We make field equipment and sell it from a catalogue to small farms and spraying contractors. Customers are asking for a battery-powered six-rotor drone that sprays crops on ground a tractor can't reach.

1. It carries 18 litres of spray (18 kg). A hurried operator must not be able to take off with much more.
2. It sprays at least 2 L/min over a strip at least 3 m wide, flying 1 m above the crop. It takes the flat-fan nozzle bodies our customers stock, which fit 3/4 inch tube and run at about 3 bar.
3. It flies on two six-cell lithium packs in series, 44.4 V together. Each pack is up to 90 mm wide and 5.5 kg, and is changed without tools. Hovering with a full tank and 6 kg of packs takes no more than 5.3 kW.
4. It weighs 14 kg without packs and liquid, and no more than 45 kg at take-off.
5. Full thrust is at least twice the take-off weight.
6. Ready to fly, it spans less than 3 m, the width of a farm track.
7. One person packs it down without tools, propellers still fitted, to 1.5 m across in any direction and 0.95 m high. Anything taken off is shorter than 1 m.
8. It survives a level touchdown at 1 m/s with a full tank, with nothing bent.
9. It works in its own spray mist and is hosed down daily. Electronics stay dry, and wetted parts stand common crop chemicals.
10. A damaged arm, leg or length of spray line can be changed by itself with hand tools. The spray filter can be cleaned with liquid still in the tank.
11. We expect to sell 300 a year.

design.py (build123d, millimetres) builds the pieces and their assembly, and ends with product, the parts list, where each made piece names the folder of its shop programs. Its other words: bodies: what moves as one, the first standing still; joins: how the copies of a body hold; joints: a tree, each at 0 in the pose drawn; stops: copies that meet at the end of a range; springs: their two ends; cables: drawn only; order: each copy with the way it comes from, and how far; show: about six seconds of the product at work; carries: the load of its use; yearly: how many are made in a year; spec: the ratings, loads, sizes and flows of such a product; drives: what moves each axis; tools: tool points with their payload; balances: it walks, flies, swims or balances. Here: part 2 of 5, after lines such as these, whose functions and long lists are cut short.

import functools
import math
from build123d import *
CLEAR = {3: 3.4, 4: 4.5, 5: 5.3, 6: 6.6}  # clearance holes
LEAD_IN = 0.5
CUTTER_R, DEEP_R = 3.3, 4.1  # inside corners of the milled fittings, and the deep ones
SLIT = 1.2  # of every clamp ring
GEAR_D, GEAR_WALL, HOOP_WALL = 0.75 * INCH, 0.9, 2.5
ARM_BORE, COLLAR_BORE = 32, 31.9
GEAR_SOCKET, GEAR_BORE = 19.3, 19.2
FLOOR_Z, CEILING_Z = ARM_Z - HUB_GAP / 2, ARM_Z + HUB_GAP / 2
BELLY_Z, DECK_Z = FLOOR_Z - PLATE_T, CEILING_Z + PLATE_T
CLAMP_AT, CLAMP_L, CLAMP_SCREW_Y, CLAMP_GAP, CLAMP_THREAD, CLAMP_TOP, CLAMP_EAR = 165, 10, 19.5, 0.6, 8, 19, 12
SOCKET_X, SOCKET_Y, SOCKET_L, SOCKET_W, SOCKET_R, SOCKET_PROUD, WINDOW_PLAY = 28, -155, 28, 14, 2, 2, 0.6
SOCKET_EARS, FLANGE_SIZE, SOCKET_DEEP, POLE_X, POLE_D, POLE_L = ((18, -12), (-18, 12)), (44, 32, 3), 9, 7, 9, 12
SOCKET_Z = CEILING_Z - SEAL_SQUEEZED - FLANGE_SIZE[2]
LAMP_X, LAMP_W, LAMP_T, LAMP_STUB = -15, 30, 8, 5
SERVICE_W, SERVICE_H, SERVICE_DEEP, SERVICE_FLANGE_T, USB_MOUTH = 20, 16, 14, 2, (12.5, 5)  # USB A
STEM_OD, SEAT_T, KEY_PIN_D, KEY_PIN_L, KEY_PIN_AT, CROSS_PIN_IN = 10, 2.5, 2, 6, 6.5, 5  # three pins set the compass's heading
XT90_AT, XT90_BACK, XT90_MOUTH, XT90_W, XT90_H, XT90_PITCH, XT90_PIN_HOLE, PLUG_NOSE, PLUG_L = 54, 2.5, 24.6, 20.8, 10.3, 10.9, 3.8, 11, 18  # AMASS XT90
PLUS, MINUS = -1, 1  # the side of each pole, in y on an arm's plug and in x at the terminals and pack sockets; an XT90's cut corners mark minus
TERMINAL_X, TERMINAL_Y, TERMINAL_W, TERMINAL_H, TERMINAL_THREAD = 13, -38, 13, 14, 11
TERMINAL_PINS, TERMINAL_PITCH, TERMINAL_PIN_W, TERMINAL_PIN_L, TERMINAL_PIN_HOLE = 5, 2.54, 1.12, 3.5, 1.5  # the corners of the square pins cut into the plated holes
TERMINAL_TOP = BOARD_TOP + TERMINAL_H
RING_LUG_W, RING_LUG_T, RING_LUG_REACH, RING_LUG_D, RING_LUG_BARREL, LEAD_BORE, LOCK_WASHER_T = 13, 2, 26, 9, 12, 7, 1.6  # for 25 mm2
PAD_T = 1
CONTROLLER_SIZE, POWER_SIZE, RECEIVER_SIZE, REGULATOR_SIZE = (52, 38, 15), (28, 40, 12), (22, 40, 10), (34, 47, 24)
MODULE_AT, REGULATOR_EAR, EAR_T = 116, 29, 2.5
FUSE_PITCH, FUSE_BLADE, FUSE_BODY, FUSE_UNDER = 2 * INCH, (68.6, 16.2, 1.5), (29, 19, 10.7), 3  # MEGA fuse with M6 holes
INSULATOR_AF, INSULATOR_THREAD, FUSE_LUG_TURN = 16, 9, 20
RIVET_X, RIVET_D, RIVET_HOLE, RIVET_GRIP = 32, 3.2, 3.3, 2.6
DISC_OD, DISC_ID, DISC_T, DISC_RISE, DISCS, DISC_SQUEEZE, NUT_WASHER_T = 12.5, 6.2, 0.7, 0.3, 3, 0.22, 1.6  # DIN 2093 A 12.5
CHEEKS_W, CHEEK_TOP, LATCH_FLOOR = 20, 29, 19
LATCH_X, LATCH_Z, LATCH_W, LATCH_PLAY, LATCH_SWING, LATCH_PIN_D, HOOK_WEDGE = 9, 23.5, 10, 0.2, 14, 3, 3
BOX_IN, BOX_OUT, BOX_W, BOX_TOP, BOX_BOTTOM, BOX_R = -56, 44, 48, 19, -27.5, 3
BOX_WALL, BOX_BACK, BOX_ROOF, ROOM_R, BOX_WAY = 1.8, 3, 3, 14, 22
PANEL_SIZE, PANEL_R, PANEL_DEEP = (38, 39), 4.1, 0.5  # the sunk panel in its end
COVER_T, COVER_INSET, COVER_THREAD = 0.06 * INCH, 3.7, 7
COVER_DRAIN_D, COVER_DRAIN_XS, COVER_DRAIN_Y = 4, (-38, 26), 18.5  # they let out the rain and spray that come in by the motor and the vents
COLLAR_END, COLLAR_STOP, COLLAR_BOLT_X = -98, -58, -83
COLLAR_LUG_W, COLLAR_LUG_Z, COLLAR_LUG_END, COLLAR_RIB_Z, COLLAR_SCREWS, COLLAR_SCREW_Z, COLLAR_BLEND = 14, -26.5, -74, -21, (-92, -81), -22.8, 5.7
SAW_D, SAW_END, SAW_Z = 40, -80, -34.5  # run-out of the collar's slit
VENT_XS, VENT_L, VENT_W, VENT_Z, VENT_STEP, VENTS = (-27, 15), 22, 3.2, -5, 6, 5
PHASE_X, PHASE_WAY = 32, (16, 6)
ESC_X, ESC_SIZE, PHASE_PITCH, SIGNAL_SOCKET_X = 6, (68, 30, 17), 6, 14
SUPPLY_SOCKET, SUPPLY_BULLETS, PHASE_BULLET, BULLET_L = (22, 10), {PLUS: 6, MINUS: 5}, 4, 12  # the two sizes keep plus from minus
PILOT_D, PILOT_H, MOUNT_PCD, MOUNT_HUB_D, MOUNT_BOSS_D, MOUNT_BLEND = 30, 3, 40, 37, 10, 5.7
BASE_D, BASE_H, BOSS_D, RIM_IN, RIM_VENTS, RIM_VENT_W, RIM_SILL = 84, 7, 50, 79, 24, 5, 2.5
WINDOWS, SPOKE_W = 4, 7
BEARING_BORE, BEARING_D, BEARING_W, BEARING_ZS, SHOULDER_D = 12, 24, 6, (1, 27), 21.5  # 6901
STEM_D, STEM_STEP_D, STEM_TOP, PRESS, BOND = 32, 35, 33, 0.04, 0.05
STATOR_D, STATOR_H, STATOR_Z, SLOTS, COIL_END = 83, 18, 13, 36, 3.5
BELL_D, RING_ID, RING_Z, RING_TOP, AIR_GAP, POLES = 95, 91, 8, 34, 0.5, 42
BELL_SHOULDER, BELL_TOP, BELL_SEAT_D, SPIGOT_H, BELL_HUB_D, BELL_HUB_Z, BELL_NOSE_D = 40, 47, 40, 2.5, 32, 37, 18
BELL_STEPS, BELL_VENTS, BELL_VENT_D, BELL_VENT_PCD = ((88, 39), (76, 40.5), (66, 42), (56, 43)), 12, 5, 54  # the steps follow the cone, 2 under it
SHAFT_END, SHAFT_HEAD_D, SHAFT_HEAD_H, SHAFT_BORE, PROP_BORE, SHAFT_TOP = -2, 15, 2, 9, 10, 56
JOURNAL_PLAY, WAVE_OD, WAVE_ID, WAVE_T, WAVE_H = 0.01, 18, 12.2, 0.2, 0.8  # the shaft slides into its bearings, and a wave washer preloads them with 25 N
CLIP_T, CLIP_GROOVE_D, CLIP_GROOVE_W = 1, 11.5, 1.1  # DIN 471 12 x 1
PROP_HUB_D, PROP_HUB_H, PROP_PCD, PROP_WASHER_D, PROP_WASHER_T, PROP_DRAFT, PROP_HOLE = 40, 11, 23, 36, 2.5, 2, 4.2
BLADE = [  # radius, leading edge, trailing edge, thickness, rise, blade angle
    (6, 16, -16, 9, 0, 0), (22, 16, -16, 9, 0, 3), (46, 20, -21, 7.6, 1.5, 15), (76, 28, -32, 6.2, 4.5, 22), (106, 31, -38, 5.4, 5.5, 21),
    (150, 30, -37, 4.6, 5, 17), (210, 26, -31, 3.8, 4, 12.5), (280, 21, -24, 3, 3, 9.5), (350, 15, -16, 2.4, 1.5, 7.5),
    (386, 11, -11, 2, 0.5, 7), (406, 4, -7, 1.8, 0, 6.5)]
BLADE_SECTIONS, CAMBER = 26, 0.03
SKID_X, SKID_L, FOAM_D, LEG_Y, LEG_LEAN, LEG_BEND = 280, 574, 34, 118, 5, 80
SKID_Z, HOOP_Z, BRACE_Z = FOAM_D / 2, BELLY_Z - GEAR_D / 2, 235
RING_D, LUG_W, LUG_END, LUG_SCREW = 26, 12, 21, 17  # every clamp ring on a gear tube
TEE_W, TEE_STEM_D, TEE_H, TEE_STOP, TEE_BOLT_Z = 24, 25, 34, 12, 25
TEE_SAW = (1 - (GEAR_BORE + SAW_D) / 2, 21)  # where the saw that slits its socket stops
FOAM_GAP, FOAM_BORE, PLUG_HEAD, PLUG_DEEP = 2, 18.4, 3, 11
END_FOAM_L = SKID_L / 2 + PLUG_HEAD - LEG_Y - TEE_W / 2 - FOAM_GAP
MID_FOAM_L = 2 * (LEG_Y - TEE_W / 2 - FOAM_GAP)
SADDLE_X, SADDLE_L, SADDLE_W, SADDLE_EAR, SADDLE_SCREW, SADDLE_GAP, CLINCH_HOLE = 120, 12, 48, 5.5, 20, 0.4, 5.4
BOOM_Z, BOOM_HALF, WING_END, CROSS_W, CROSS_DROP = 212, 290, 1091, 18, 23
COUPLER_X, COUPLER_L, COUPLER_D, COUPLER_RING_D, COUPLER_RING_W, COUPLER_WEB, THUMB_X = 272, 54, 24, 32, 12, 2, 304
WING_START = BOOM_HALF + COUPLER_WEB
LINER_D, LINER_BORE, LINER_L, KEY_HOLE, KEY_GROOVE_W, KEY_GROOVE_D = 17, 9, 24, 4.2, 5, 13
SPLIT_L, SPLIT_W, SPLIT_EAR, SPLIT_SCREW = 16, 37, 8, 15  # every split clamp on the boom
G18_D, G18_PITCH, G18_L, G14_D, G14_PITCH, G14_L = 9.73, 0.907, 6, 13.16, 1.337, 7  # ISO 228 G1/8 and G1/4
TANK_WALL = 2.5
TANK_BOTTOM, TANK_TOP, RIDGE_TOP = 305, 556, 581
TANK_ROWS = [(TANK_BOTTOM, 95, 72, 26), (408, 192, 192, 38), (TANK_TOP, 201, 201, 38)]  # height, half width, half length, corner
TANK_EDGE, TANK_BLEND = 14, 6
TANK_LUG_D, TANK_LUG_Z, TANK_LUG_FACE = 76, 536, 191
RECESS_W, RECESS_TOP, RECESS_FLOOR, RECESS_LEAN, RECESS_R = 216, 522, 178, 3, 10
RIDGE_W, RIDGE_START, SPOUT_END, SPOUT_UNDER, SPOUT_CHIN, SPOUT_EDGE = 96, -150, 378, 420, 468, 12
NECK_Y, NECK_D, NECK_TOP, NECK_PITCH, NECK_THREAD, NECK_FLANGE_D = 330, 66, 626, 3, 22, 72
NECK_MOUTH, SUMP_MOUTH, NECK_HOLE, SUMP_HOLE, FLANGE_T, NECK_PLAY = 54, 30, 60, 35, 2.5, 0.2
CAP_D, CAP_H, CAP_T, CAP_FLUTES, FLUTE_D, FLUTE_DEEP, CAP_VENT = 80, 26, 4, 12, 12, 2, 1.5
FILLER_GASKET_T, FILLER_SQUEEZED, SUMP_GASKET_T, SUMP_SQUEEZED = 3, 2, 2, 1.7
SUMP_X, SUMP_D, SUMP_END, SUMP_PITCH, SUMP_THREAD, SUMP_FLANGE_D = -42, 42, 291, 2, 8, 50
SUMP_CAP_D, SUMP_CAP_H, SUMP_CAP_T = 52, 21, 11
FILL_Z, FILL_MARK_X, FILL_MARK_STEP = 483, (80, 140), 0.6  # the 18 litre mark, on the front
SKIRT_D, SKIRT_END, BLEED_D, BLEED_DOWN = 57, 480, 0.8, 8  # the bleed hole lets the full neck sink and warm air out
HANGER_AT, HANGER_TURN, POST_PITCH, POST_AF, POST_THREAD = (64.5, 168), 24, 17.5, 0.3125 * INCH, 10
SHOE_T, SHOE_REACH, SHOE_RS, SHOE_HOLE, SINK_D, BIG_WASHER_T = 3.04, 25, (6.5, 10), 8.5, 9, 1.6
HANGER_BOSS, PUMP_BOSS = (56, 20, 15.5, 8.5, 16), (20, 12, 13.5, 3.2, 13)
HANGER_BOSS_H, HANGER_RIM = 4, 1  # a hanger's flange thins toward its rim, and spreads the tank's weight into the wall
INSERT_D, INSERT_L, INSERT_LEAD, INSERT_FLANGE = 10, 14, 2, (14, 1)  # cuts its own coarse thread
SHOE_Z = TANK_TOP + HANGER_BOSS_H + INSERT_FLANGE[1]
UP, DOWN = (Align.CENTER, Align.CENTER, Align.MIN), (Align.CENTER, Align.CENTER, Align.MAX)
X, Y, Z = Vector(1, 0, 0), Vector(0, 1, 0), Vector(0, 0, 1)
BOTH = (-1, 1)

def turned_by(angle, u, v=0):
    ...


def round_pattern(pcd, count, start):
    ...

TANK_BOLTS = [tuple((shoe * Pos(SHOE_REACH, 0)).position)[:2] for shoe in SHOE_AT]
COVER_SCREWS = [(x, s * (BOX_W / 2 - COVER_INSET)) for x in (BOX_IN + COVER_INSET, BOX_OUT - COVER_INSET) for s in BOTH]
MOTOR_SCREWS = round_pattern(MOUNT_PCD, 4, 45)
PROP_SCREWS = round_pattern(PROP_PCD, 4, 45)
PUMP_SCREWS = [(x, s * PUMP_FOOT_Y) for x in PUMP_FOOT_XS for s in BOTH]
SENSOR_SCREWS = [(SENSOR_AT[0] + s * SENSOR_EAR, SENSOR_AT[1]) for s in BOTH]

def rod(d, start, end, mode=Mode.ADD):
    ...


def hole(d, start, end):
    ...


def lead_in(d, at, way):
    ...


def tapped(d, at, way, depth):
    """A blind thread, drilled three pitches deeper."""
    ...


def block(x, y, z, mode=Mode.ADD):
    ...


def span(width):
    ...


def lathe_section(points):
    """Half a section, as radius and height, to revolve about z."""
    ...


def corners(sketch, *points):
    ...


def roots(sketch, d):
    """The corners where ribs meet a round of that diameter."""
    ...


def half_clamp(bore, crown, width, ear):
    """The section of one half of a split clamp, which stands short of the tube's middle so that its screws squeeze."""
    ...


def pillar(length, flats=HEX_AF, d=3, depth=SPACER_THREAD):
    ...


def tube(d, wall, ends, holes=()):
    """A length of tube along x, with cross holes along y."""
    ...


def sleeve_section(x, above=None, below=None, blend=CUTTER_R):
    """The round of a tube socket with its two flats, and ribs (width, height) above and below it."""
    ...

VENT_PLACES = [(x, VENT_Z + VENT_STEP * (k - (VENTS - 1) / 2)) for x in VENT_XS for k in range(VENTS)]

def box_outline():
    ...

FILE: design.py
def make_motor_box():
    room = (BOX_IN + BOX_BACK, BOX_OUT - BOX_WALL)
    with BuildPart() as box:
        extrude(Pos(0, 0, BOX_BOTTOM) * box_outline(), amount=BOX_TOP - BOX_BOTTOM)
        extrude(sleeve_section(COLLAR_END, below=(COLLAR_LUG_W, COLLAR_LUG_Z), blend=COLLAR_BLEND), amount=BOX_IN - COLLAR_END, dir=X)
        block((COLLAR_LUG_END, BOX_IN), span(BOX_W), (BOX_BOTTOM, COLLAR_RIB_Z), Mode.SUBTRACT)
        with BuildSketch(Plane.XY.offset(BOX_BOTTOM)), Locations((sum(room) / 2, 0)):
            RectangleRounded(room[1] - room[0], BOX_W - 2 * BOX_WALL, ROOM_R)
        extrude(amount=BOX_TOP - BOX_ROOF - BOX_BOTTOM, mode=Mode.SUBTRACT)
        with BuildSketch(Plane.YZ.offset(BOX_OUT)), Locations((0, (BOX_TOP + BOX_BOTTOM) / 2)):
            RectangleRounded(*PANEL_SIZE, PANEL_R)
        extrude(amount=-PANEL_DEEP, mode=Mode.SUBTRACT)
        hole(COLLAR_BORE, X * COLLAR_END, X * COLLAR_STOP)
        hole(BOX_WAY, X * COLLAR_STOP, X * (room[0] + 2))
        lead_in(COLLAR_BORE, X * COLLAR_END, X)
        with BuildSketch(Plane.XZ):
            SlotCenterPoint((COLLAR_END, SAW_Z), (SAW_END, SAW_Z), SAW_D)
        extrude(amount=SLIT / 2, both=True, mode=Mode.SUBTRACT)
        for x in COLLAR_SCREWS:
            hole(CLEAR[3], (x, -BOX_W, COLLAR_SCREW_Z), (x, 0, COLLAR_SCREW_Z))
            hole(3, (x, 0, COLLAR_SCREW_Z), (x, BOX_W, COLLAR_SCREW_Z))
        hole(3.2, (COLLAR_BOLT_X, -BOX_W, 0), (COLLAR_BOLT_X, BOX_W, 0))
        with BuildSketch(Plane.XZ), Locations(*VENT_PLACES):
            SlotOverall(VENT_L, VENT_W)
        extrude(amount=BOX_W, both=True, mode=Mode.SUBTRACT)
        with BuildSketch(Plane.XY.offset(BOX_TOP)):
            Circle((PILOT_D + 0.1) / 2)
            with Locations(*MOTOR_SCREWS):
                Circle(CLEAR[4] / 2)
            with Locations((PHASE_X, 0)):
                SlotOverall(*PHASE_WAY, rotation=90)
        extrude(amount=-BOX_ROOF, mode=Mode.SUBTRACT)
        lead_in(PILOT_D + 0.1, Z * BOX_TOP, -Z)
        for x, y in COVER_SCREWS:
            tapped(3, (x, y, BOX_BOTTOM), Z, COVER_THREAD)
    return box.part


def make_box_cover():
    with BuildPart() as cover:
        extrude(box_outline(), amount=COVER_T)
        with BuildSketch():
            with Locations(*COVER_SCREWS):
                Circle(CLEAR[3] / 2)
            with Locations(*[(x, s * COVER_DRAIN_Y) for x in COVER_DRAIN_XS for s in BOTH]):
                Circle(COVER_DRAIN_D / 2)
        extrude(amount=COVER_T, mode=Mode.SUBTRACT)
    return cover.part


# Motor

STEM_R, SEAT_R = (STEM_D - BOND) / 2, (BEARING_D - 0.01) / 2  # the bearing seats are M7
BASE_UNDER = [(PILOT_D / 2 - LEAD_IN, -PILOT_H), (PILOT_D / 2, LEAD_IN - PILOT_H), (PILOT_D / 2, 0), (BASE_D / 2 - 2, 0), (BASE_D / 2, 2)]
BASE_OVER = [(BASE_D / 2, BASE_H), (STEM_STEP_D / 2, BASE_H), (STEM_STEP_D / 2, STATOR_Z), (STEM_R, STATOR_Z), (STEM_R, STEM_TOP - LEAD_IN), (STEM_R - LEAD_IN, STEM_TOP)]
BASE_BORE = [(SEAT_R + LEAD_IN, STEM_TOP), (SEAT_R, STEM_TOP - LEAD_IN), (SEAT_R, BEARING_ZS[1]), (SHOULDER_D / 2, BEARING_ZS[1]),
             (SHOULDER_D / 2, BEARING_ZS[0] + BEARING_W), (SEAT_R, BEARING_ZS[0] + BEARING_W), (SEAT_R, LEAD_IN - PILOT_H), (SEAT_R + LEAD_IN, -PILOT_H)]


def base_hub():
    """The foot of the stem, with a boss for each screw."""
    with BuildSketch() as hub:
        Circle(MOUNT_HUB_D / 2)
        with Locations(*MOTOR_SCREWS):
            Circle(MOUNT_BOSS_D / 2)
        fillet(roots(hub, MOUNT_HUB_D), MOUNT_BLEND)
    return hub.sketch


def make_motor_base():
    with BuildPart() as base:
        revolve(lathe_section(BASE_UNDER + BASE_OVER + BASE_BORE), Axis.Z)
        with BuildSketch(Plane.XY.offset(RIM_SILL)):
            Circle(RIM_IN / 2)
            with PolarLocations(BASE_D / 2, RIM_VENTS):
                Rectangle(BASE_D - RIM_IN + 2, RIM_VENT_W)  # the ring of vents
            add(base_hub(), mode=Mode.SUBTRACT)
        extrude(amount=BASE_H - RIM_SILL, mode=Mode.SUBTRACT)
        with BuildSketch() as windows:
            Circle(RIM_IN / 2 - 1)
            Circle(BOSS_D / 2 + 1, mode=Mode.SUBTRACT)
            with PolarLocations(BASE_D / 4, WINDOWS, 180 / WINDOWS):
                Rectangle(BASE_D / 2, SPOKE_W, mode=Mode.SUBTRACT)
            fillet(windows.vertices().filter_by(lambda v: abs(v.Y) > 1), DEEP_R)
        extrude(amount=RIM_SILL, mode=Mode.SUBTRACT)
        for x, y in MOTOR_SCREWS:
            hole(4, (x, y, 0), (x, y, BASE_H))
    return base.part


SPIGOT_R, SPIGOT_Z, SHAFT_HEAD_Z = (RING_ID - BOND) / 2, RING_TOP - SPIGOT_H, BELL_TOP - SHAFT_HEAD_H
BELL_UNDER = [(SPIGOT_R - LEAD_IN, SPIGOT_Z), (SPIGOT_R, SPIGOT_Z + LEAD_IN), (SPIGOT_R, RING_TOP), (BELL_D / 2, RING_TOP)]
BELL_OVER = [(BELL_D / 2, BELL_SHOULDER), (BELL_D / 2 - 3, BELL_SHOULDER + 1), (BELL_SEAT_D / 2, BELL_TOP)]
BELL_BORE = [(SHAFT_HEAD_D / 2 + 0.1, BELL_TOP), (SHAFT_HEAD_D / 2 + 0.1, SHAFT_HEAD_Z), (BEARING_BORE / 2 + LEAD_IN, SHAFT_HEAD_Z), (BEARING_BORE / 2, SHAFT_HEAD_Z - LEAD_IN)]
BELL_ROOMS = [(0, BELL_STEPS[0][0], STEM_TOP + WAVE_H), (BELL_NOSE_D, BELL_STEPS[0][0], BELL_HUB_Z), *[(BELL_HUB_D, *step) for step in BELL_STEPS]]  # inside, outside, up to


def make_motor_bell():
    with BuildPart() as bell:
        revolve(lathe_section([(BEARING_BORE / 2, SPIGOT_Z), *BELL_UNDER, *BELL_OVER, *BELL_BORE]), Axis.Z)
        for inside, outside, top in BELL_ROOMS:
            with BuildSketch(Plane.XY.offset(SPIGOT_Z)):
                Circle(outside / 2)
                if inside:
                    Circle(inside / 2, mode=Mode.SUBTRACT)
            extrude(amount=top - SPIGOT_Z, mode=Mode.SUBTRACT)
        for x, y in round_pattern(BELL_VENT_PCD, BELL_VENTS, 0):  # cooling air leaves here
            hole(BELL_VENT_D, (x, y, BELL_HUB_Z), (x, y, BELL_TOP))
        for x, y in PROP_SCREWS:
            hole(4, (x, y, STEM_TOP), (x, y, BELL_TOP))
    return bell.part


JOURNAL_R, SHAFT_SEAT_R = (BEARING_BORE - JOURNAL_PLAY) / 2, (BEARING_BORE + PRESS) / 2
SHAFT_UNDER = [(JOURNAL_R - LEAD_IN, SHAFT_END), (JOURNAL_R, SHAFT_END + LEAD_IN), (JOURNAL_R, STEM_TOP), (SHAFT_SEAT_R, STEM_TOP + 1), (SHAFT_SEAT_R, SHAFT_HEAD_Z), (SHAFT_HEAD_D / 2, SHAFT_HEAD_Z)]
SHAFT_OVER = [(SHAFT_HEAD_D / 2, BELL_TOP - 0.1), (PROP_BORE / 2 - 0.03, BELL_TOP - 0.1), (PROP_BORE / 2 - 0.03, SHAFT_TOP - LEAD_IN), (PROP_BORE / 2 - LEAD_IN, SHAFT_TOP)]
SHAFT_BORE_TOP = 40


def make_motor_shaft():
    with BuildPart() as shaft:
        revolve(lathe_section([(0, SHAFT_END), *SHAFT_UNDER, *SHAFT_OVER, (0, SHAFT_TOP)]), Axis.Z)
        hole(SHAFT_BORE, Z * SHAFT_END, Z * SHAFT_BORE_TOP)
        with BuildSketch(Plane.XY.offset(BEARING_ZS[0])):
            Circle(BEARING_BORE)
            Circle(CLIP_GROOVE_D / 2, mode=Mode.SUBTRACT)
        extrude(amount=-CLIP_GROOVE_W, mode=Mode.SUBTRACT)
    return shaft.part


WASHER_PROFILE = [(PROP_WASHER_D / 2, 0), (PROP_WASHER_D / 2, PROP_WASHER_T - 1), (PROP_WASHER_D / 2 - 1, PROP_WASHER_T)]


def make_propeller_washer():
    with BuildPart() as washer:
        revolve(lathe_section([(PROP_BORE / 2, 0), *WASHER_PROFILE, (PROP_BORE / 2, PROP_WASHER_T)]), Axis.Z)
        for x, y in PROP_SCREWS:
            hole(PROP_HOLE, (x, y, 0), (x, y, PROP_WASHER_T))
    return washer.part


# Landing gear

LEG_WAY = Vector(-math.sin(math.radians(LEG_LEAN)), 0, math.cos(math.radians(LEG_LEAN)))  # up the right leg
LEG_FOOT = Vector(SKID_X, 0, SKID_Z) + LEG_WAY * TEE_STOP
LEG_KNEE = LEG_FOOT + LEG_WAY * ((HOOP_Z - LEG_FOOT.Z) / LEG_WAY.Z)


def make_leg_hoop():
    left = lambda p: Vector(-p.X, p.Y, p.Z)
    with BuildPart() as hoop:
        with BuildLine() as path:
            FilletPolyline(LEG_FOOT, LEG_KNEE, left(LEG_KNEE), left(LEG_FOOT), radius=LEG_BEND)
        with BuildSketch(Plane(LEG_FOOT, z_dir=LEG_WAY)):
            Circle(GEAR_D / 2)
            Circle(GEAR_D / 2 - HOOP_WALL, mode=Mode.SUBTRACT)
        sweep(path=path.line)
        bolt = LEG_FOOT + LEG_WAY * (TEE_BOLT_Z - TEE_STOP)
        for at in (bolt, left(bolt)):
            hole(3.2, at - Y * GEAR_D, at + Y * GEAR_D)
    return hoop.part


SADDLE_TOP = GEAR_D / 2 - SADDLE_GAP  # short of the plate, so that the screws squeeze the hoop


def make_leg_saddle():
    """Screwed from below into nuts that are fast in the bottom plate, so a hoop is changed with the hub shut."""
    with BuildPart() as saddle:
        with BuildSketch(Plane.YZ) as side:
            Circle(RING_D / 2)
            Rectangle(RING_D, SADDLE_TOP, align=(Align.CENTER, Align.MIN))
            with Locations((0, SADDLE_TOP)):
                Rectangle(SADDLE_W, SADDLE_EAR, align=(Align.CENTER, Align.MAX))
                Rectangle(SADDLE_W, RING_D, align=(Align.CENTER, Align.MIN), mode=Mode.SUBTRACT)
            fillet(corners(side, *[(s * RING_D / 2, SADDLE_TOP - SADDLE_EAR) for s in BOTH]), CUTTER_R)
            SlotCenterPoint((0, GEAR_D), (0, (GEAR_SOCKET - GEAR_D) / 2), GEAR_SOCKET, mode=Mode.SUBTRACT)
        extrude(amount=SADDLE_L / 2, both=True)
        for s in BOTH:
            hole(CLEAR[4], (0, s * SADDLE_SCREW, 0), (0, s * SADDLE_SCREW, SADDLE_TOP))
    return saddle.part


def ring_section(*ribs):
    """A clamp ring with ribs (width, length, angle) that stand out from its centre."""
    with BuildSketch() as ring:
        Circle(RING_D / 2)
        for width, length, angle in ribs:
            with Locations(Rot(0, 0, angle)):
                Rectangle(length, width, align=(Align.MIN, Align.CENTER))
        fillet(roots(ring, RING_D), CUTTER_R)
    return ring.sketch


def pinch(centre, out, across, width):
    """The slit of a clamp ring, and its M3 screw: clear in the near lug, tapped in the far one."""
    centre = Vector(centre)
    with Locations(Plane(centre, x_dir=out, z_dir=across)):
        Box(2 * LUG_END, 2 * width, SLIT, align=(Align.MIN, Align.CENTER, Align.CENTER), mode=Mode.SUBTRACT)
    at = centre + out * LUG_SCREW
    hole(CLEAR[3], at, at + across * LUG_W)
    hole(3, at, at - across * LUG_W)


def make_tee():
    """A slit ring round one tube, along y, and a slit socket for the end of another, along z, which a bolt through both draws tight."""
    with BuildPart() as tee:
        with BuildSketch(Plane.XZ) as side:
            Circle(RING_D / 2)
            Rectangle(RING_D, RING_D / 2, align=(Align.CENTER, Align.MIN))
            Rectangle(LUG_END, LUG_W, align=(Align.MIN, Align.CENTER))
            fillet(corners(side, (RING_D / 2, LUG_W / 2), (RING_D / 2, -LUG_W / 2)), CUTTER_R)
        extrude(amount=TEE_W / 2, both=True)
        with BuildSketch(Plane.XY.offset(RING_D / 2)):
            Circle(TEE_STEM_D / 2)
            Rectangle(TEE_STEM_D, TEE_W, mode=Mode.INTERSECT)
        extrude(amount=TEE_H - RING_D / 2)
        hole(GEAR_BORE, Y * -TEE_W, Y * TEE_W)
        hole(GEAR_BORE, Z * TEE_STOP, Z * TEE_H)
        lead_in(GEAR_BORE, Z * TEE_H, -Z)
        with BuildSketch(Plane.XZ):
            SlotCenterPoint((TEE_SAW[0], TEE_H), TEE_SAW, SAW_D)
        extrude(amount=SLIT / 2, both=True, mode=Mode.SUBTRACT)
        for s in BOTH:
            lead_in(GEAR_BORE, Y * (s * TEE_W / 2), Y * -s)
        pinch((0, 0, 0), X, -Z, TEE_W)
        hole(3.2, (0, -TEE_W, TEE_BOLT_Z), (0, TEE_W, TEE_BOLT_Z))
    return tee.part


BRACE_HALF = LEG_Y - TEE_STOP
BRACE_HOLES = [(s * (LEG_Y - TEE_BOLT_Z), 3.2) for s in BOTH]


def make_brace_tube():
    return tube(GEAR_D, GEAR_WALL, span(2 * BRACE_HALF), BRACE_HOLES)


def make_skid_tube():
    return tube(GEAR_D, GEAR_WALL, span(SKID_L))


def make_end_sleeve():
    return tube(FOAM_D, (FOAM_D - FOAM_BORE) / 2, span(END_FOAM_L))


def make_middle_sleeve():
    return tube(FOAM_D, (FOAM_D - FOAM_BORE) / 2, span(MID_FOAM_L))


# Boom

def make_cross_clamp():
    """A slit ring round the brace, along y, and under it a seat for the boom, along x. With its cap off, the boom drops out, couplers and all."""
    reach, ear = CROSS_DROP + LUG_END, SPLIT_EAR
    with BuildPart() as clamp:
        with BuildSketch(Plane.YZ) as side:
            with Locations((0, CLAMP_GAP / 2)):
                Rectangle(CROSS_W, reach - CLAMP_GAP / 2, align=(Align.CENTER, Align.MIN))
                Rectangle(SPLIT_W, ear - CLAMP_GAP / 2, align=(Align.CENTER, Align.MIN))
            fillet(corners(side, *[(s * CROSS_W / 2, ear) for s in BOTH]), CUTTER_R)
            Circle(GEAR_D / 2, mode=Mode.SUBTRACT)
        extrude(amount=RING_D, both=True)
        extrude(Plane.XZ * Pos(0, CROSS_DROP) * ring_section((LUG_W, LUG_END, 90), (CROSS_W, reach, -90)), amount=RING_D, both=True, mode=Mode.INTERSECT)
        hole(GEAR_BORE, (0, -RING_D, CROSS_DROP), (0, RING_D, CROSS_DROP))
        lead_in(GEAR_BORE, (0, CROSS_W / 2, CROSS_DROP), -Y)
        pinch((0, 0, CROSS_DROP), Z, X, RING_D)
        for s in BOTH:
            hole(3, Y * (s * SPLIT_SCREW), (0, s * SPLIT_SCREW, ear))
    return clamp.part


def make_boom_tube():
    return tube(GEAR_D, GEAR_WALL, span(2 * BOOM_HALF))


def make_boom_wing():
    with BuildPart() as wing:
        add(tube(GEAR_D, GEAR_WALL, (WING_START, WING_END)))
        hole(KEY_HOLE, X * THUMB_X, (THUMB_X, 0, -GEAR_D))  # the thumb screw enters here, so the wing goes in nozzles down and can't turn or slide
    return wing.part


KEY_GROOVE_Z = THUMB_X - WING_START - KEY_GROOVE_W / 2


def make_wing_liner():
    """Bonded into the wing's root. The thumb screw bears in its groove, and presses the wing against its coupler."""
    with BuildPart() as liner:
        add(ring(LINER_D, LINER_BORE, LINER_L))
        chamfer(liner.edges().filter_by(GeomType.CIRCLE).group_by(SortBy.RADIUS)[-1].sort_by(Axis.Z)[-1], LEAD_IN)
        add(ring(GEAR_D, KEY_GROOVE_D, KEY_GROOVE_W, KEY_GROOVE_Z), mode=Mode.SUBTRACT)
    return liner.part


THUMB_Z, COUPLER_STOP, COUPLER_BORE = THUMB_X - COUPLER_X, BOOM_HALF - COUPLER_X, GEAR_SOCKET
COUPLER_NEAR = [(COUPLER_D / 2 - LEAD_IN, 0), (COUPLER_D / 2, LEAD_IN), (COUPLER_D / 2, THUMB_Z - COUPLER_RING_W / 2),
                (COUPLER_RING_D / 2 - 1, THUMB_Z - COUPLER_RING_W / 2), (COUPLER_RING_D / 2, THUMB_Z - COUPLER_RING_W / 2 + 1)]
COUPLER_FAR = [(COUPLER_RING_D / 2, THUMB_Z + COUPLER_RING_W / 2 - 1), (COUPLER_RING_D / 2 - 1, THUMB_Z + COUPLER_RING_W / 2),
               (COUPLER_D / 2, THUMB_Z + COUPLER_RING_W / 2), (COUPLER_D / 2, COUPLER_L - LEAD_IN), (COUPLER_D / 2 - LEAD_IN, COUPLER_L)]
COUPLER_INSIDE = [(COUPLER_BORE / 2 + LEAD_IN, COUPLER_L), (COUPLER_BORE / 2, COUPLER_L - LEAD_IN), (COUPLER_BORE / 2, COUPLER_STOP + COUPLER_WEB), (8, COUPLER_STOP + COUPLER_WEB),
                  (8, COUPLER_STOP), (COUPLER_BORE / 2, COUPLER_STOP), (COUPLER_BORE / 2, LEAD_IN), (COUPLER_BORE / 2 + LEAD_IN, 0)]


def make_boom_coupler():
    with BuildPart() as coupler:
        revolve(lathe_section(COUPLER_NEAR + COUPLER_FAR + COUPLER_INSIDE), Axis.Z)
        hole(4, Z * THUMB_Z, (COUPLER_RING_D, 0, THUMB_Z))
    return coupler.part


def split_half(d):
    """Half a split clamp on the boom, above the tube's middle, with two holes of that size."""
    with BuildPart() as half:
        extrude(half_clamp(GEAR_D, RING_D, SPLIT_W, SPLIT_EAR), amount=SPLIT_L / 2, both=True)
        for s in BOTH:
            hole(d, Y * (s * SPLIT_SCREW), (0, s * SPLIT_SCREW, SPLIT_EAR))
    return half.part


def make_nozzle_clamp():
    """The cap over a nozzle's saddle; the same piece shuts each cross clamp."""
    return split_half(CLEAR[3])


# Tank

def tank_shell(wall):
    """The tank's main body, lofted through rounded rectangles; with wall, the room inside it."""
    def moved_in(k, i):
        """Where the side view's corner at row k lies when its two faces move in by the wall."""
        slopes = [(b[i] - a[i]) / (b[0] - a[0]) for a, b in zip(TANK_ROWS, TANK_ROWS[1:])]
        above = slopes[min(k, len(slopes) - 1)]
        if k in (0, len(slopes)):
            rise = -wall if k else wall
        else:
            rise = wall * (math.hypot(1, slopes[k - 1]) - math.hypot(1, above)) / (slopes[k - 1] - above)
        return TANK_ROWS[k][0] + rise, TANK_ROWS[k][i] - wall * math.hypot(1, above) + above * rise

    with BuildPart() as body:
        for k, row in enumerate(TANK_ROWS):
            with BuildSketch(Plane.XY.offset(moved_in(k, 2)[0])):
                RectangleRounded(2 * moved_in(k, 1)[1], 2 * moved_in(k, 2)[1], row[3] - wall)
        loft(ruled=True)
        for k in range(len(TANK_ROWS)):
            level = moved_in(k, 2)[0]
            fillet([e for e in body.edges() if abs((e @ 0).Z - level) + abs((e @ 1).Z - level) < 1e-3], TANK_EDGE - wall)
    return body.part


def tank_spout(wall):
    """The ridge along the tank's top, which runs out forward to carry the filler neck."""
    with BuildPart() as spout:
        with BuildSketch(Plane.YZ) as side:
            Polygon((RIDGE_START - 4, SPOUT_UNDER), (TANK_ROWS[1][2] - 30, SPOUT_UNDER), (SPOUT_END, SPOUT_CHIN), (SPOUT_END, RIDGE_TOP), (RIDGE_START, RIDGE_TOP), align=None)
            if wall:
                offset(amount=-wall, kind=Kind.INTERSECTION)
        extrude(amount=RIDGE_W / 2 - wall, both=True)
        fillet(spout.edges(), SPOUT_EDGE - wall)
    return spout.part


def tank_recess(wall):
    """The hollow in three sides of the tank, all but the front, as it lies toward -y."""
    lean = math.tan(math.radians(RECESS_LEAN))
    with BuildPart() as recess:
        for z in (TANK_BOTTOM, RECESS_TOP + wall):
            near, half = wall - RECESS_FLOOR + (RECESS_TOP - z) * lean, RECESS_W / 2 + wall + (RECESS_TOP - z) * lean / 2
            with BuildSketch(Plane.XY.offset(z)):
                Polygon((half, near), (-half, near), (-half - 20, near - 60), (half + 20, near - 60), align=None)
        loft(ruled=True)
        fillet([e for e in recess.edges() if e.center().Z > TANK_BOTTOM + 1 and e.center().Y > -RECESS_FLOOR - 40], RECESS_R + wall)
    return recess.part


def tank_lug(wall):
    """The half-round boss under the lip of the rear hollow."""
    with BuildPart() as lug:
        rod(TANK_LUG_D - 2 * wall, (0, wall - TANK_LUG_FACE, TANK_LUG_Z), (0, 20 - RECESS_FLOOR, TANK_LUG_Z))
        fillet(lug.faces().sort_by(Axis.Y)[0].edges(), TANK_BLEND - wall)
        split(bisect_by=Plane.XY.offset(TANK_LUG_Z), keep=Keep.BOTTOM)
    return lug.part


def fill_mark():
    """A ledge on the front wall, which runs out upward so that the mould draws."""
    (low, _, near, _), (high, _, far, _) = TANK_ROWS[1:]
    lean = (far - near) / (high - low)
    wall, top = near + (FILL_Z - low) * lean, FILL_Z + 1.5 * FILL_MARK_STEP / lean
    with BuildPart() as mark:
        with BuildSketch(Plane.YZ.offset(FILL_MARK_X[0])):
            Polygon((wall - 1, FILL_Z), (wall + FILL_MARK_STEP, FILL_Z), (wall + FILL_MARK_STEP + (top - FILL_Z) * lean / 4, top), (wall - 1, top), align=None)
        extrude(amount=FILL_MARK_X[1] - FILL_MARK_X[0])
    return mark.part


@functools.cache
def tank_body(wall):
    """The outside of the tank, or with wall the room inside it."""
    with BuildPart() as body:
        add(tank_shell(wall))
        add([Rot(0, 0, angle) * tank_recess(wall) for angle in (0, 90, -90)], mode=Mode.SUBTRACT)
        fillet(body.edges(Select.NEW), TANK_BLEND - wall)
        add(tank_spout(wall))
        fillet(body.edges(Select.NEW), TANK_BLEND + wall)
        add(tank_lug(wall))
        if wall:
            fillet(body.edges(Select.NEW), 1.4 * wall)
        else:
            add(fill_mark())
    return body.part


TANK_HOLES = [(NECK_HOLE, (0, NECK_Y, RIDGE_TOP), -Z), (SUMP_HOLE, (SUMP_X, 0, TANK_BOTTOM), Z), *[(HANGER_BOSS[1], (x, y, TANK_TOP), -Z) for x, y in TANK_BOLTS],
              *[(PUMP_BOSS[1], (x, y, TANK_BOTTOM), Z) for x, y in PUMP_SCREWS + SENSOR_SCREWS]]


def make_tank():
    with BuildPart() as tank:
        add(tank_body(0))
        add(tank_body(TANK_WALL), mode=Mode.SUBTRACT)
        for d, place, inward in TANK_HOLES:
            hole(d, place, Vector(place) + inward * (2 * TANK_WALL))
    return tank.part


def neck_profile(d, height, flange, opening, mouth, skirt=()):
    """A spin-weld fitting on the tank's face at z = 0: its threaded end, its pilot with the skirt below it, and its bore."""
    pilot = (opening - NECK_PLAY) / 2
    under = [(flange / 2, 0), (pilot, 0), (pilot, LEAD_IN - TANK_WALL), (pilot - LEAD_IN, -TANK_WALL), *skirt]
    return [(d / 2 - 1.5, height), (d / 2, height - 1.5), (d / 2, FLANGE_T), (flange / 2, FLANGE_T)], under, [(mouth / 2, under[-1][1]), (mouth / 2, height)]


NECK_H, SUMP_H = NECK_TOP - RIDGE_TOP, TANK_BOTTOM - SUMP_END

FILLER_NECK = neck_profile(NECK_D, NECK_H, NECK_FLANGE_D, NECK_HOLE, NECK_MOUTH, [(SKIRT_D / 2, z) for z in (-TANK_WALL, SKIRT_END - RIDGE_TOP)])
SUMP_NECK = neck_profile(SUMP_D, SUMP_H, SUMP_FLANGE_D, SUMP_HOLE, SUMP_MOUTH)


def make_filler_neck():  # welded in rather than moulded with the tank
    with BuildPart() as neck:
        revolve(lathe_section(sum(FILLER_NECK, [])), Axis.Z)
        hole(BLEED_D, Z * -BLEED_DOWN, (0, -SKIRT_D, -BLEED_DOWN))
    return neck.part


def make_sump_neck():
    with BuildPart() as neck:
        revolve(lathe_section(sum(SUMP_NECK, [])), Axis.Z)
    return neck.part


def boss_profile(flange, opening, length, height, rim):
    """From the inner end to the flange's weld face, and from its rim to its top; the tank's face is at z = 0."""
    body = (opening - NECK_PLAY) / 2
    return [(body - 1, -length), (body, 1 - length), (body, 0), (flange / 2, 0)], [(flange / 2, rim), *([(opening / 2, height)] if rim < height else [])]


def weld_boss(flange, opening, length, pilot, depth, height=FLANGE_T, rim=FLANGE_T):
    under, over = boss_profile(flange, opening, length, height, rim)
    with BuildPart() as boss:
        revolve(lathe_section([(0, -length), *under, *over, (0, height)]), Axis.Z)
        hole(pilot, Z * height, Z * (height - depth))
    return boss.part


def make_hanger_boss():
    return weld_boss(*HANGER_BOSS, HANGER_BOSS_H, HANGER_RIM)


def make_pump_boss():
    return weld_boss(*PUMP_BOSS)


POST_L = BELLY_Z - SHOE_Z - SHOE_T


def make_hanger_post():
    return pillar(POST_L, POST_AF, 4, POST_THREAD)


def make_hanger_shoe():
    with BuildPart() as shoe:
        with BuildSketch():
            with Locations((0, -POST_PITCH / 2), (0, POST_PITCH / 2)):
                Circle(SHOE_RS[0])
            with Locations((SHOE_REACH, 0)):
                Circle(SHOE_RS[1])
            make_hull()
            with Locations((SHOE_REACH, 0)):
                Circle(SHOE_HOLE / 2, mode=Mode.SUBTRACT)
        extrude(amount=SHOE_T)
        with Locations(*[Plane((0, s * POST_PITCH / 2, 0), z_dir=-Z) for s in BOTH]):
            CounterSinkHole(CLEAR[4] / 2, SINK_D / 2, counter_sink_angle=90)
    return shoe.part


def screw_cap(d, height, floor, bore, flutes):
    """A fluted cap that opens toward +z."""
    with BuildPart() as cap:
        revolve(lathe_section([(0, 0), (d / 2 - 2, 0), (d / 2, 2), (d / 2, height), (bore / 2 + 1, height), (bore / 2, height - 1), (bore / 2, floor), (0, floor)]), Axis.Z)
        with BuildSketch(), PolarLocations(d / 2 + FLUTE_D / 2 - FLUTE_DEEP, flutes):
            Circle(FLUTE_D / 2)
        extrude(amount=height, mode=Mode.SUBTRACT)
    return cap.part


def make_filler_cap():
    with BuildPart() as cap:
        add(screw_cap(CAP_D, CAP_H, CAP_T, NECK_D, CAP_FLUTES))
        hole(CAP_VENT, (0, 0, 0), Z * CAP_T)
    return cap.part


def make_sump_cap():
    with BuildPart() as cap:
        add(screw_cap(SUMP_CAP_D, SUMP_CAP_H, SUMP_CAP_T, SUMP_D, CAP_FLUTES // 2))
        hole(G14_D, (0, 0, 0), Z * SUMP_CAP_T)
    return cap.part


def gasket(outside, inside, thickness):
    with BuildPart() as ring:
        with BuildSketch():
            Circle(outside / 2)
            Circle(inside / 2, mode=Mode.SUBTRACT)
        extrude(amount=thickness)
    return ring.part


FILLER_GASKET, SUMP_GASKET = (NECK_D + 1.5, NECK_MOUTH, FILLER_GASKET_T), (SUMP_D + 0.1, SUMP_MOUTH, SUMP_GASKET_T)


def make_filler_gasket():
    return gasket(*FILLER_GASKET)


def make_sump_gasket():
    return gasket(*SUMP_GASKET)


# Bought parts

def socket_screw(d, length, button):
    """ISO 4762, or with a button head ISO 7380."""
    head, high, key = {(3, False): (5.5, 3, 2.5), (4, False): (7, 4, 3), (6, False): (10, 6, 5), (3, True): (5.7, 1.65, 2), (4, True): (7.6, 2.2, 2.5), (6, True): (10.5, 3.3, 4)}[d, button]
    with BuildPart() as screw:
        with BuildSketch(Plane.XZ):
            with BuildLine():
                Polyline((head / 2, 0.15 * high), (head / 2, 0), (d / 2, 0), (d / 2, 0.12 * d - length), (0.38 * d, -length), (0, -length), (0, high), (0.45 * d, high))
                if button:
                    RadiusArc((0.45 * d, high), (head / 2, 0.15 * high), 0.55 * head)
                else:
                    Polyline((0.45 * d, high), (0.45 * head, high), (head / 2, 0.9 * high), (head / 2, 0.15 * high))
            make_face()
        revolve(axis=Axis.Z)
        with BuildSketch(Plane.XY.offset(high)):
            RegularPolygon(key / 2, 6, major_radius=False)
        extrude(amount=-0.55 * high, mode=Mode.SUBTRACT)
    return screw.part


@functools.cache
def make_cap_screw(d, length):
    return socket_screw(d, length, False)


@functools.cache
def make_button_screw(d, length):
    return socket_screw(d, length, True)


def make_sunk_screw():  # ISO 10642 M4 x 10
    with BuildPart() as screw:
        revolve(lathe_section([(0, 0), (4.48, 0), (2, -2.48), (2, -9.6), (1.6, -10), (0, -10)]), Axis.Z)
        with BuildSketch():
            RegularPolygon(2.5 / 2, 6, major_radius=False)
        extrude(amount=-1.5, mode=Mode.SUBTRACT)
    return screw.part


def make_tapping_screw():  # 4.2 x 16
    with BuildPart() as screw:
        revolve(lathe_section([(0, 3.5), (2.6, 3.5), (4, 2), (4, 0), (2.1, 0), (2.1, -12.6), (0.4, -16), (0, -16)]), Axis.Z)
        with Locations((0, 0, 3.5)), PolarLocations(0, 2, angular_range=180):
            Box(4.4, 1, 2, align=DOWN, mode=Mode.SUBTRACT)
    return screw.part


def make_blind_rivet():  # as set, with the head of its mandrel
    r, back = RIVET_D / 2, -RIVET_GRIP
    with BuildPart() as rivet:
        with BuildSketch(Plane.XZ):
            with BuildLine():
                Polyline((1, 1.3), (1, 0.4), (0, 0.4), (0, back - 1.4 * RIVET_D), (0.6 * r, back - 1.4 * RIVET_D), (r, back - RIVET_D), (2.3, back - 0.4 * RIVET_D), (2.1, back - 0.2), (r, back),
                         (r, 0), (3.35, 0), (3.35, 0.45))
                RadiusArc((1, 1.3), (3.35, 0.45), 5)
            make_face()
        revolve(axis=Axis.Z)
    return rivet.part


def make_spring_pin(length):  # ISO 8752
    with BuildPart() as pin:
        Cylinder(KEY_PIN_D / 2, length, align=DOWN)
        chamfer(pin.edges().filter_by(GeomType.CIRCLE), 0.2)
        hole(KEY_PIN_D - 0.8, (0, 0, 0), Z * -length)
        block(span(0.24), (0, KEY_PIN_D), (0, -length), Mode.SUBTRACT)
    return pin.part


@functools.cache
def make_lock_nut(d=3):  # ISO 10511
    flats, body, high = {3: (5.5, 2.4, 4), 5: (8, 4.7, 6.2)}[d]
    with BuildPart() as nut:
        with BuildSketch():
            RegularPolygon(flats / 2, 6, major_radius=False)
        extrude(amount=body)
        with Locations((0, 0, body)):
            Cone(0.47 * flats, 0.4 * flats, high - body, align=UP)
        hole(d, (0, 0, 0), Z * high)
    return nut.part


def make_clinch_nut():  # M4
    with BuildPart() as nut:
        add(ring(7.9, 4, 2))
        add(ring(CLINCH_HOLE, 4, 0.9, -0.9))
    return nut.part


def ring(outside, inside, height, z=0):
    with BuildPart() as part:
        with BuildSketch(Plane.XY.offset(z)):
            Circle(outside / 2)
            Circle(inside / 2, mode=Mode.SUBTRACT)
        extrude(amount=height)
    return part.part


def make_hinge_spring():  # unloaded
    with BuildPart() as disc:
        revolve(lathe_section([(DISC_OD / 2, 0), (DISC_OD / 2, DISC_T), (DISC_ID / 2, DISC_T + DISC_RISE), (DISC_ID / 2, DISC_RISE)]), Axis.Z)
    return disc.part


def make_nut_washer():  # ISO 7089 M6
    return ring(12, 6.4, NUT_WASHER_T)


def make_insert():
    flange, rise = INSERT_FLANGE
    with BuildPart() as insert:
        add(ring(flange, 6, rise))
        add(ring(INSERT_D, 6, INSERT_L - rise, rise - INSERT_L))
    return insert.part


def make_tank_washer():  # ISO 7093 M6
    return ring(18, 6.4, BIG_WASHER_T)


def make_lock_washer():  # DIN 127 B M6
    with BuildPart() as washer:
        add(ring(11.8, 6.8, LOCK_WASHER_T))
        block((0, 6), span(0.4), (0, LOCK_WASHER_T), Mode.SUBTRACT)
    return washer.part


def make_wave_washer():  # at its working height
    def crests(d):
        rise = (WAVE_H - WAVE_T) / 2
        return Edge.make_spline([(*turned_by(angle, d / 2), rise + rise * math.cos(math.radians(3 * angle))) for angle in range(0, 360, 10)], periodic=True)

    with BuildPart() as washer:
        extrude(Face.make_surface_from_curves(crests(WAVE_ID), crests(WAVE_OD)), amount=WAVE_T, dir=Z)
    return washer.part


def make_inner_ring():
    with BuildPart() as inner:
        add(ring(15.8, BEARING_BORE, BEARING_W))
        add(ring(15.8, 14.8, 2.44, 1.78), mode=Mode.SUBTRACT)  # raceway
    return inner.part


def make_outer_ring():
    with BuildPart() as outer:
        add(ring(BEARING_D, 20.4, BEARING_W))
        add(ring(20.4, 16.2, BEARING_W - 0.6, 0.3))  # cage and shields
        add(ring(16.2, 14.84, 2.4, 1.8))
    return outer.part


def make_latch_pin():
    with BuildPart() as pin:
        Cylinder(LATCH_PIN_D / 2, CHEEKS_W, align=UP)
        chamfer(pin.edges().filter_by(GeomType.CIRCLE), 0.3)
    return pin.part


def make_circlip():
    with BuildPart() as clip:
        with BuildSketch():
            with Locations((0, 0.36)):
                Circle(CLIP_GROOVE_D / 2 + 1.44)
            with Locations((0, -3.5)):
                Rectangle(10.1, 9, align=(Align.CENTER, Align.MAX))
            Circle(CLIP_GROOVE_D / 2 + 3.3, mode=Mode.INTERSECT)
            Circle(CLIP_GROOVE_D / 2, mode=Mode.SUBTRACT)
            Rectangle(3.3, 12, align=(Align.CENTER, Align.MAX), mode=Mode.SUBTRACT)
            with Locations((-3.35, -6.5), (3.35, -6.5)):
                Circle(0.85, mode=Mode.SUBTRACT)
        extrude(amount=CLIP_T)
    return clip.part


def blade_rows():
    """The blade's sizes at even steps of radius, on a smooth curve through the listed ones."""
    rates = [[(v - u) / (b[0] - a[0]) for u, v in zip(a, b)] for a, b in zip(BLADE, BLADE[1:])]
    slopes = [rates[0], *([2 * p * q / (p + q) if p * q > 0 else 0 for p, q in zip(a, b)] for a, b in zip(rates, rates[1:])), rates[-1]]
    for i in range(BLADE_SECTIONS):
        r = BLADE[0][0] + (BLADE[-1][0] - BLADE[0][0]) * i / (BLADE_SECTIONS - 1)
        k = max(j for j in range(len(BLADE) - 1) if BLADE[j][0] <= r)
        h = BLADE[k + 1][0] - BLADE[k][0]
        t = (r - BLADE[k][0]) / h
        yield [(1 + 2 * t) * (1 - t) ** 2 * a + t * (1 - t) ** 2 * h * p + t * t * (3 - 2 * t) * b + t * t * (t - 1) * h * q
               for a, b, p, q in zip(BLADE[k], BLADE[k + 1], slopes[k], slopes[k + 1])]


def aerofoil(row, hand, face):
    """One face of a blade section, from the leading to the trailing edge; face is 1 above and -1 below."""
    r, lead, trail, thick, rise, angle = row
    camber, points = CAMBER * (lead - trail) * min(angle / 10, 1), []
    for k in range(11):
        u = (1 - math.cos(math.pi * k / 10)) / 2
        y = lead + (trail - lead) * u
        mean = rise + (y - (lead + trail) / 2) * math.tan(math.radians(angle)) + 4 * camber * u * (1 - u)
        points.append(Vector(r, hand * y, mean + face * thick / 2 * math.sin(math.pi * k / 10) * (1.35 - 0.8 * u)))
    return Edge.make_spline(points, parameters=list(range(11)))


def prop_hub():
    edge = PROP_HUB_D / 2 - PROP_HUB_H / 2 * math.tan(math.radians(PROP_DRAFT))
    return lathe_section([(0, -PROP_HUB_H / 2), (edge, -PROP_HUB_H / 2), (PROP_HUB_D / 2, 0), (edge, PROP_HUB_H / 2), (0, PROP_HUB_H / 2)])


def propeller(hand):
    """hand is 1 where it turns anticlockwise, seen from above."""
    blade = Solid.make_loft([Wire([aerofoil(row, hand, 1), aerofoil(row, hand, -1)]) for row in blade_rows()])
    with BuildPart() as prop:
        revolve(prop_hub(), Axis.Z)
        with PolarLocations(0, 2):
            add(blade)
        hole(PROP_BORE, Z * -PROP_HUB_H, Z * PROP_HUB_H)
        for x, y in PROP_SCREWS:
            hole(PROP_HOLE, (x, y, -PROP_HUB_H), (x, y, PROP_HUB_H))
    return prop.part


def make_clockwise_propeller():
    return propeller(-1)


def make_anticlockwise_propeller():
    return propeller(1)


def make_stator():
    yoke, tip = 28, STATOR_D / 2 - 1.2
    with BuildPart() as stator:
        with BuildSketch(Plane.XY.offset(STATOR_Z)):
            Circle(STATOR_D / 2)
            with PolarLocations(STATOR_D / 2, SLOTS, 180 / SLOTS):
                Rectangle(2 * (STATOR_D / 2 - tip) + 1, 1.4, mode=Mode.SUBTRACT)  # slot openings
            Circle(STEM_D / 2, mode=Mode.SUBTRACT)
            with PolarLocations((STEM_D / 2 + yoke) / 2, 6):
                Circle(3.5, mode=Mode.SUBTRACT)
        extrude(amount=STATOR_H)
        with BuildSketch(Plane.XY.offset(STATOR_Z - COIL_END)), PolarLocations((yoke + tip) / 2, SLOTS):
            Trapezoid(6, tip - yoke, 86, rotation=90)  # coils
        extrude(amount=STATOR_H + 2 * COIL_END)
    return stator.part


def make_magnet_ring():
    face = STATOR_D / 2 + AIR_GAP
    with BuildPart() as rotor:
        add(ring(BELL_D, RING_ID, RING_TOP - RING_Z, RING_Z))
        with BuildSketch(Plane.XY.offset(STATOR_Z)), PolarLocations(face, POLES):
            Rectangle(RING_ID / 2 - face + 0.5, 5, align=(Align.MIN, Align.CENTER))
        extrude(amount=STATOR_H)
    return rotor.part


def keyed_socket(place, across, facing):
    with BuildSketch(Plane(place, x_dir=across, z_dir=facing)) as mouth:
        Trapezoid(7.6, 4.6, 80)
    extrude(mouth.sketch, amount=-SOCKET_RECESS, mode=Mode.SUBTRACT)


def module(size, sockets=()):
    """A cased unit on z = 0, with keyed sockets (x, y, way it faces, and how far above the middle) in its sides."""
    with BuildPart() as case:
        with BuildSketch():
            RectangleRounded(size[0], size[1], 2.5)
        extrude(amount=size[2])
        chamfer(case.faces().sort_by(Axis.Z)[-1].edges(), 0.8)
        for x, y, angle, *rise in sockets:
            keyed_socket((x, y, size[2] / 2 + sum(rise)), (*turned_by(angle + 90, 1), 0), (*turned_by(angle, 1), 0))
    return case.part


SOCKET_RECESS = 3
CX, CY = CONTROLLER_SIZE[0] / 2, CONTROLLER_SIZE[1] / 2
PORT_PITCH, PORT_ROW = 11, 3.2  # no socket faces the pack terminals behind it
MOTOR_PORTS = [(CX, PORT_PITCH / 2, 0, PORT_ROW), (1.5 * PORT_PITCH, CY, 90, 0), (-PORT_PITCH / 2, CY, 90, 0),
               (-CX, PORT_PITCH / 2, 180, PORT_ROW), (-CX, -PORT_PITCH / 2, 180, PORT_ROW), (CX, -PORT_PITCH / 2, 0, PORT_ROW)]
UNIT_PORTS = {"antenna": (PORT_PITCH / 2, CY, 90, 0), "power": (-1.5 * PORT_PITCH, CY, 90, 0), "regulator": (CX, PORT_PITCH / 2, 0, -PORT_ROW), "lamp": (CX, -PORT_PITCH / 2, 0, -PORT_ROW),
              "receiver": (-CX, PORT_PITCH / 2, 180, -PORT_ROW), "service": (-CX, -PORT_PITCH / 2, 180, -PORT_ROW)}


def make_flight_controller():
    return module(CONTROLLER_SIZE, MOTOR_PORTS + list(UNIT_PORTS.values()))


def make_power_module():
    return module(POWER_SIZE, [(-POWER_SIZE[0] / 2, y, 180) for y in (-9, 9)])


def make_receiver():
    return module(RECEIVER_SIZE, [(-RECEIVER_SIZE[0] / 2, -9, 180)])


def ears(reach):
    """The foot of a unit that two M3 screws hold."""
    with BuildPart() as foot:
        with BuildSketch():
            SlotCenterToCenter(2 * reach, 10, rotation=90)
            with Locations((0, -reach), (0, reach)):
                Circle(CLEAR[3] / 2, mode=Mode.SUBTRACT)
        extrude(amount=EAR_T)
    return foot.part


def make_pump_regulator():
    with BuildPart() as unit:
        add(module(REGULATOR_SIZE, [(s * REGULATOR_SIZE[0] / 2, y, 90 - s * 90) for s in BOTH for y in (-8, 8)]))
        add(ears(REGULATOR_EAR))
    return unit.part


def make_main_fuse():
    """Lies along -y from its first hole."""
    length, width, thickness = FUSE_BLADE
    with BuildPart() as fuse:
        with BuildSketch():
            with Locations((0, -FUSE_PITCH / 2)):
                RectangleRounded(width, length, 3)
            with Locations((0, 0), (0, -FUSE_PITCH)):
                Circle(CLEAR[6] / 2, mode=Mode.SUBTRACT)
        extrude(amount=thickness)
        with Locations((0, -FUSE_PITCH / 2, -FUSE_UNDER)):
            Box(FUSE_BODY[1], FUSE_BODY[0], FUSE_BODY[2], align=UP)
    return fuse.part


INSULATOR_H = TERMINAL_TOP - FLOOR_Z


def make_fuse_insulator():
    with BuildPart() as post:
        with BuildSketch():
            RegularPolygon(INSULATOR_AF / 2, 6, major_radius=False)
        extrude(amount=INSULATOR_H)
        hole(6, (0, 0, 0), Z * INSULATOR_THREAD)
        hole(6, Z * INSULATOR_H, Z * (INSULATOR_H - INSULATOR_THREAD))
    return post.part


def make_ring_lug():
    neck = RING_LUG_REACH - RING_LUG_BARREL
    with BuildPart() as lug:
        with BuildSketch():
            Circle(RING_LUG_W / 2)
            Rectangle(RING_LUG_W / 2 + 1, RING_LUG_W, align=(Align.MIN, Align.CENTER))
            Circle(6.4 / 2, mode=Mode.SUBTRACT)
        extrude(amount=RING_LUG_T)
        with BuildSketch(Plane.YZ.offset(RING_LUG_W / 2 + 1)), Locations((0, RING_LUG_T / 2)):
            RectangleRounded(RING_LUG_W, RING_LUG_T, 0.4)
        with BuildSketch(Plane.YZ.offset(neck)), Locations((0, RING_LUG_D / 2)):
            RectangleRounded(RING_LUG_D, RING_LUG_D, RING_LUG_D / 2 - 0.5)
        loft()
        rod(RING_LUG_D, (neck, 0, RING_LUG_D / 2), (RING_LUG_REACH, 0, RING_LUG_D / 2))
        hole(LEAD_BORE, (neck + 1, 0, RING_LUG_D / 2), (RING_LUG_REACH, 0, RING_LUG_D / 2))
    return lug.part


def make_speed_controller():
    """Every lead plugs in, at the end away from where it enters the box, and so is long enough for the cover to hang 40 mm under it."""
    top = ESC_SIZE[2]
    with BuildPart() as unit:
        add(module(ESC_SIZE))
        keyed_socket((SIGNAL_SOCKET_X, 0, top), Y, Z)
        for s, d in SUPPLY_BULLETS.items():
            hole(d, (SUPPLY_SOCKET[0], s * SUPPLY_SOCKET[1], top), (SUPPLY_SOCKET[0], s * SUPPLY_SOCKET[1], top - BULLET_L))
        for s in (-1, 0, 1):
            hole(PHASE_BULLET, (-ESC_SIZE[0] / 2, s * PHASE_PITCH, top / 2), (BULLET_L - ESC_SIZE[0] / 2, s * PHASE_PITCH, top / 2))
    return unit.part


def pad(size):
    with BuildPart() as sheet:
        with BuildSketch():
            RectangleRounded(size[0] - 2, size[1] - 2, 2)
        extrude(amount=PAD_T)
    return sheet.part


def make_controller_pad():
    return pad(CONTROLLER_SIZE)


def make_module_pad():
    return pad(RECEIVER_SIZE)


def make_thermal_pad():
    return pad(ESC_SIZE)


def xt90_section(x, inset):
    """Keyed by two cut corners."""
    w, h = XT90_W / 2 - inset, XT90_H / 2 - inset
    with BuildSketch(Plane.YZ.offset(x)) as section, Locations((0, XT90_H / 2)):
        Polygon(*[(MINUS * y, z) for y, z in ((-w, -h), (w - 2.4, -h), (w, 2.4 - h), (w, h - 2.4), (w - 2.4, h), (-w, h))], align=None)
    return section.sketch


def make_arm_socket():
    with BuildPart() as socket:
        block((-XT90_BACK - XT90_MOUTH, 0), span(XT90_W), (0, XT90_H))
        extrude(xt90_section(0, 1), amount=-PLUG_NOSE, mode=Mode.SUBTRACT)
    return socket.part


def make_arm_plug():
    with BuildPart() as plug:
        extrude(xt90_section(0, 0.05), amount=PLUG_L)
        extrude(xt90_section(0, 1 - PRESS / 2), amount=-PLUG_NOSE)
    return plug.part


def make_power_terminal():
    with BuildPart() as terminal:
        Box(TERMINAL_W, TERMINAL_W, TERMINAL_H, align=UP)
        hole(6, Z * TERMINAL_H, Z * (TERMINAL_H - TERMINAL_THREAD))
        with GridLocations(TERMINAL_PITCH, TERMINAL_PITCH, TERMINAL_PINS, TERMINAL_PINS):
            Box(TERMINAL_PIN_W, TERMINAL_PIN_W, TERMINAL_PIN_L, align=DOWN)
    return terminal.part


def make_pack_socket():
    """z = 0 is the underside of its flange; the leads are soldered to the two poles below."""
    top = DECK_Z + SOCKET_PROUD - SOCKET_Z
    w, h = SOCKET_L / 2 - 1, SOCKET_W / 2 - 1
    with BuildPart() as socket:
        with BuildSketch(Plane.XY.offset(-SOCKET_DEEP)):
            RectangleRounded(SOCKET_L, SOCKET_W, SOCKET_R)
        extrude(amount=SOCKET_DEEP + top)
        with BuildSketch():
            RectangleRounded(*FLANGE_SIZE[:2], 4)
            with Locations(*SOCKET_EARS):
                Circle(CLEAR[3] / 2, mode=Mode.SUBTRACT)
        extrude(amount=FLANGE_SIZE[2])
        with BuildSketch(Plane.XY.offset(top)):
            Polygon(*[(MINUS * x, y) for x, y in ((-w, -h), (w - 2.5, -h), (w, 2.5 - h), (w, h - 2.5), (w - 2.5, h), (-w, h))], align=None)
            with Locations((-POLE_X, 0), (POLE_X, 0)):
                Circle(POLE_D / 2, mode=Mode.SUBTRACT)
        extrude(amount=-12, mode=Mode.SUBTRACT)
        with Locations(*[(s * POLE_X, 0, -SOCKET_DEEP) for s in BOTH]):
            Cylinder(POLE_D / 2, POLE_L, align=DOWN)
    return socket.part


def make_status_lamp():
    with BuildPart() as lamp:
        with BuildSketch():
            RectangleRounded(LAMP_W, LAMP_W, 3)
        extrude(amount=LAMP_T)
        fillet(lamp.faces().sort_by(Axis.Z)[-1].edges(), 1.5)
        with Locations((0, 0, LAMP_T)):
            Cone(6, 4, 2, align=UP)  # lens
        rod(LAMP_STUB, (0, 0, LAMP_T / 2), (LAMP_W / 2 + LAMP_STUB, 0, LAMP_T / 2))
    return lamp.part


def make_service_socket():
    with BuildPart() as socket:
        with BuildSketch():
            RectangleRounded(SERVICE_W + 5, SERVICE_H + 12, 2)
        extrude(amount=SERVICE_FLANGE_T)
        with BuildSketch():
            RectangleRounded(SERVICE_W, SERVICE_H, 2)
        extrude(amount=-SERVICE_DEEP)
        block(*map(span, USB_MOUTH), (SERVICE_FLANGE_T, -8), Mode.SUBTRACT)
    return socket.part


def make_service_cap():
    with BuildPart() as cap:
        with BuildSketch():
            RectangleRounded(USB_MOUTH[0] + 4, USB_MOUTH[1] + 4, 2)
        extrude(amount=2)
        block(*[span(size + 0.8) for size in USB_MOUTH], (0, -6))
        block(*[span(size - 2) for size in USB_MOUTH], (0, -6), Mode.SUBTRACT)  # hollow, to pass over the socket's tongue
    return cap.part
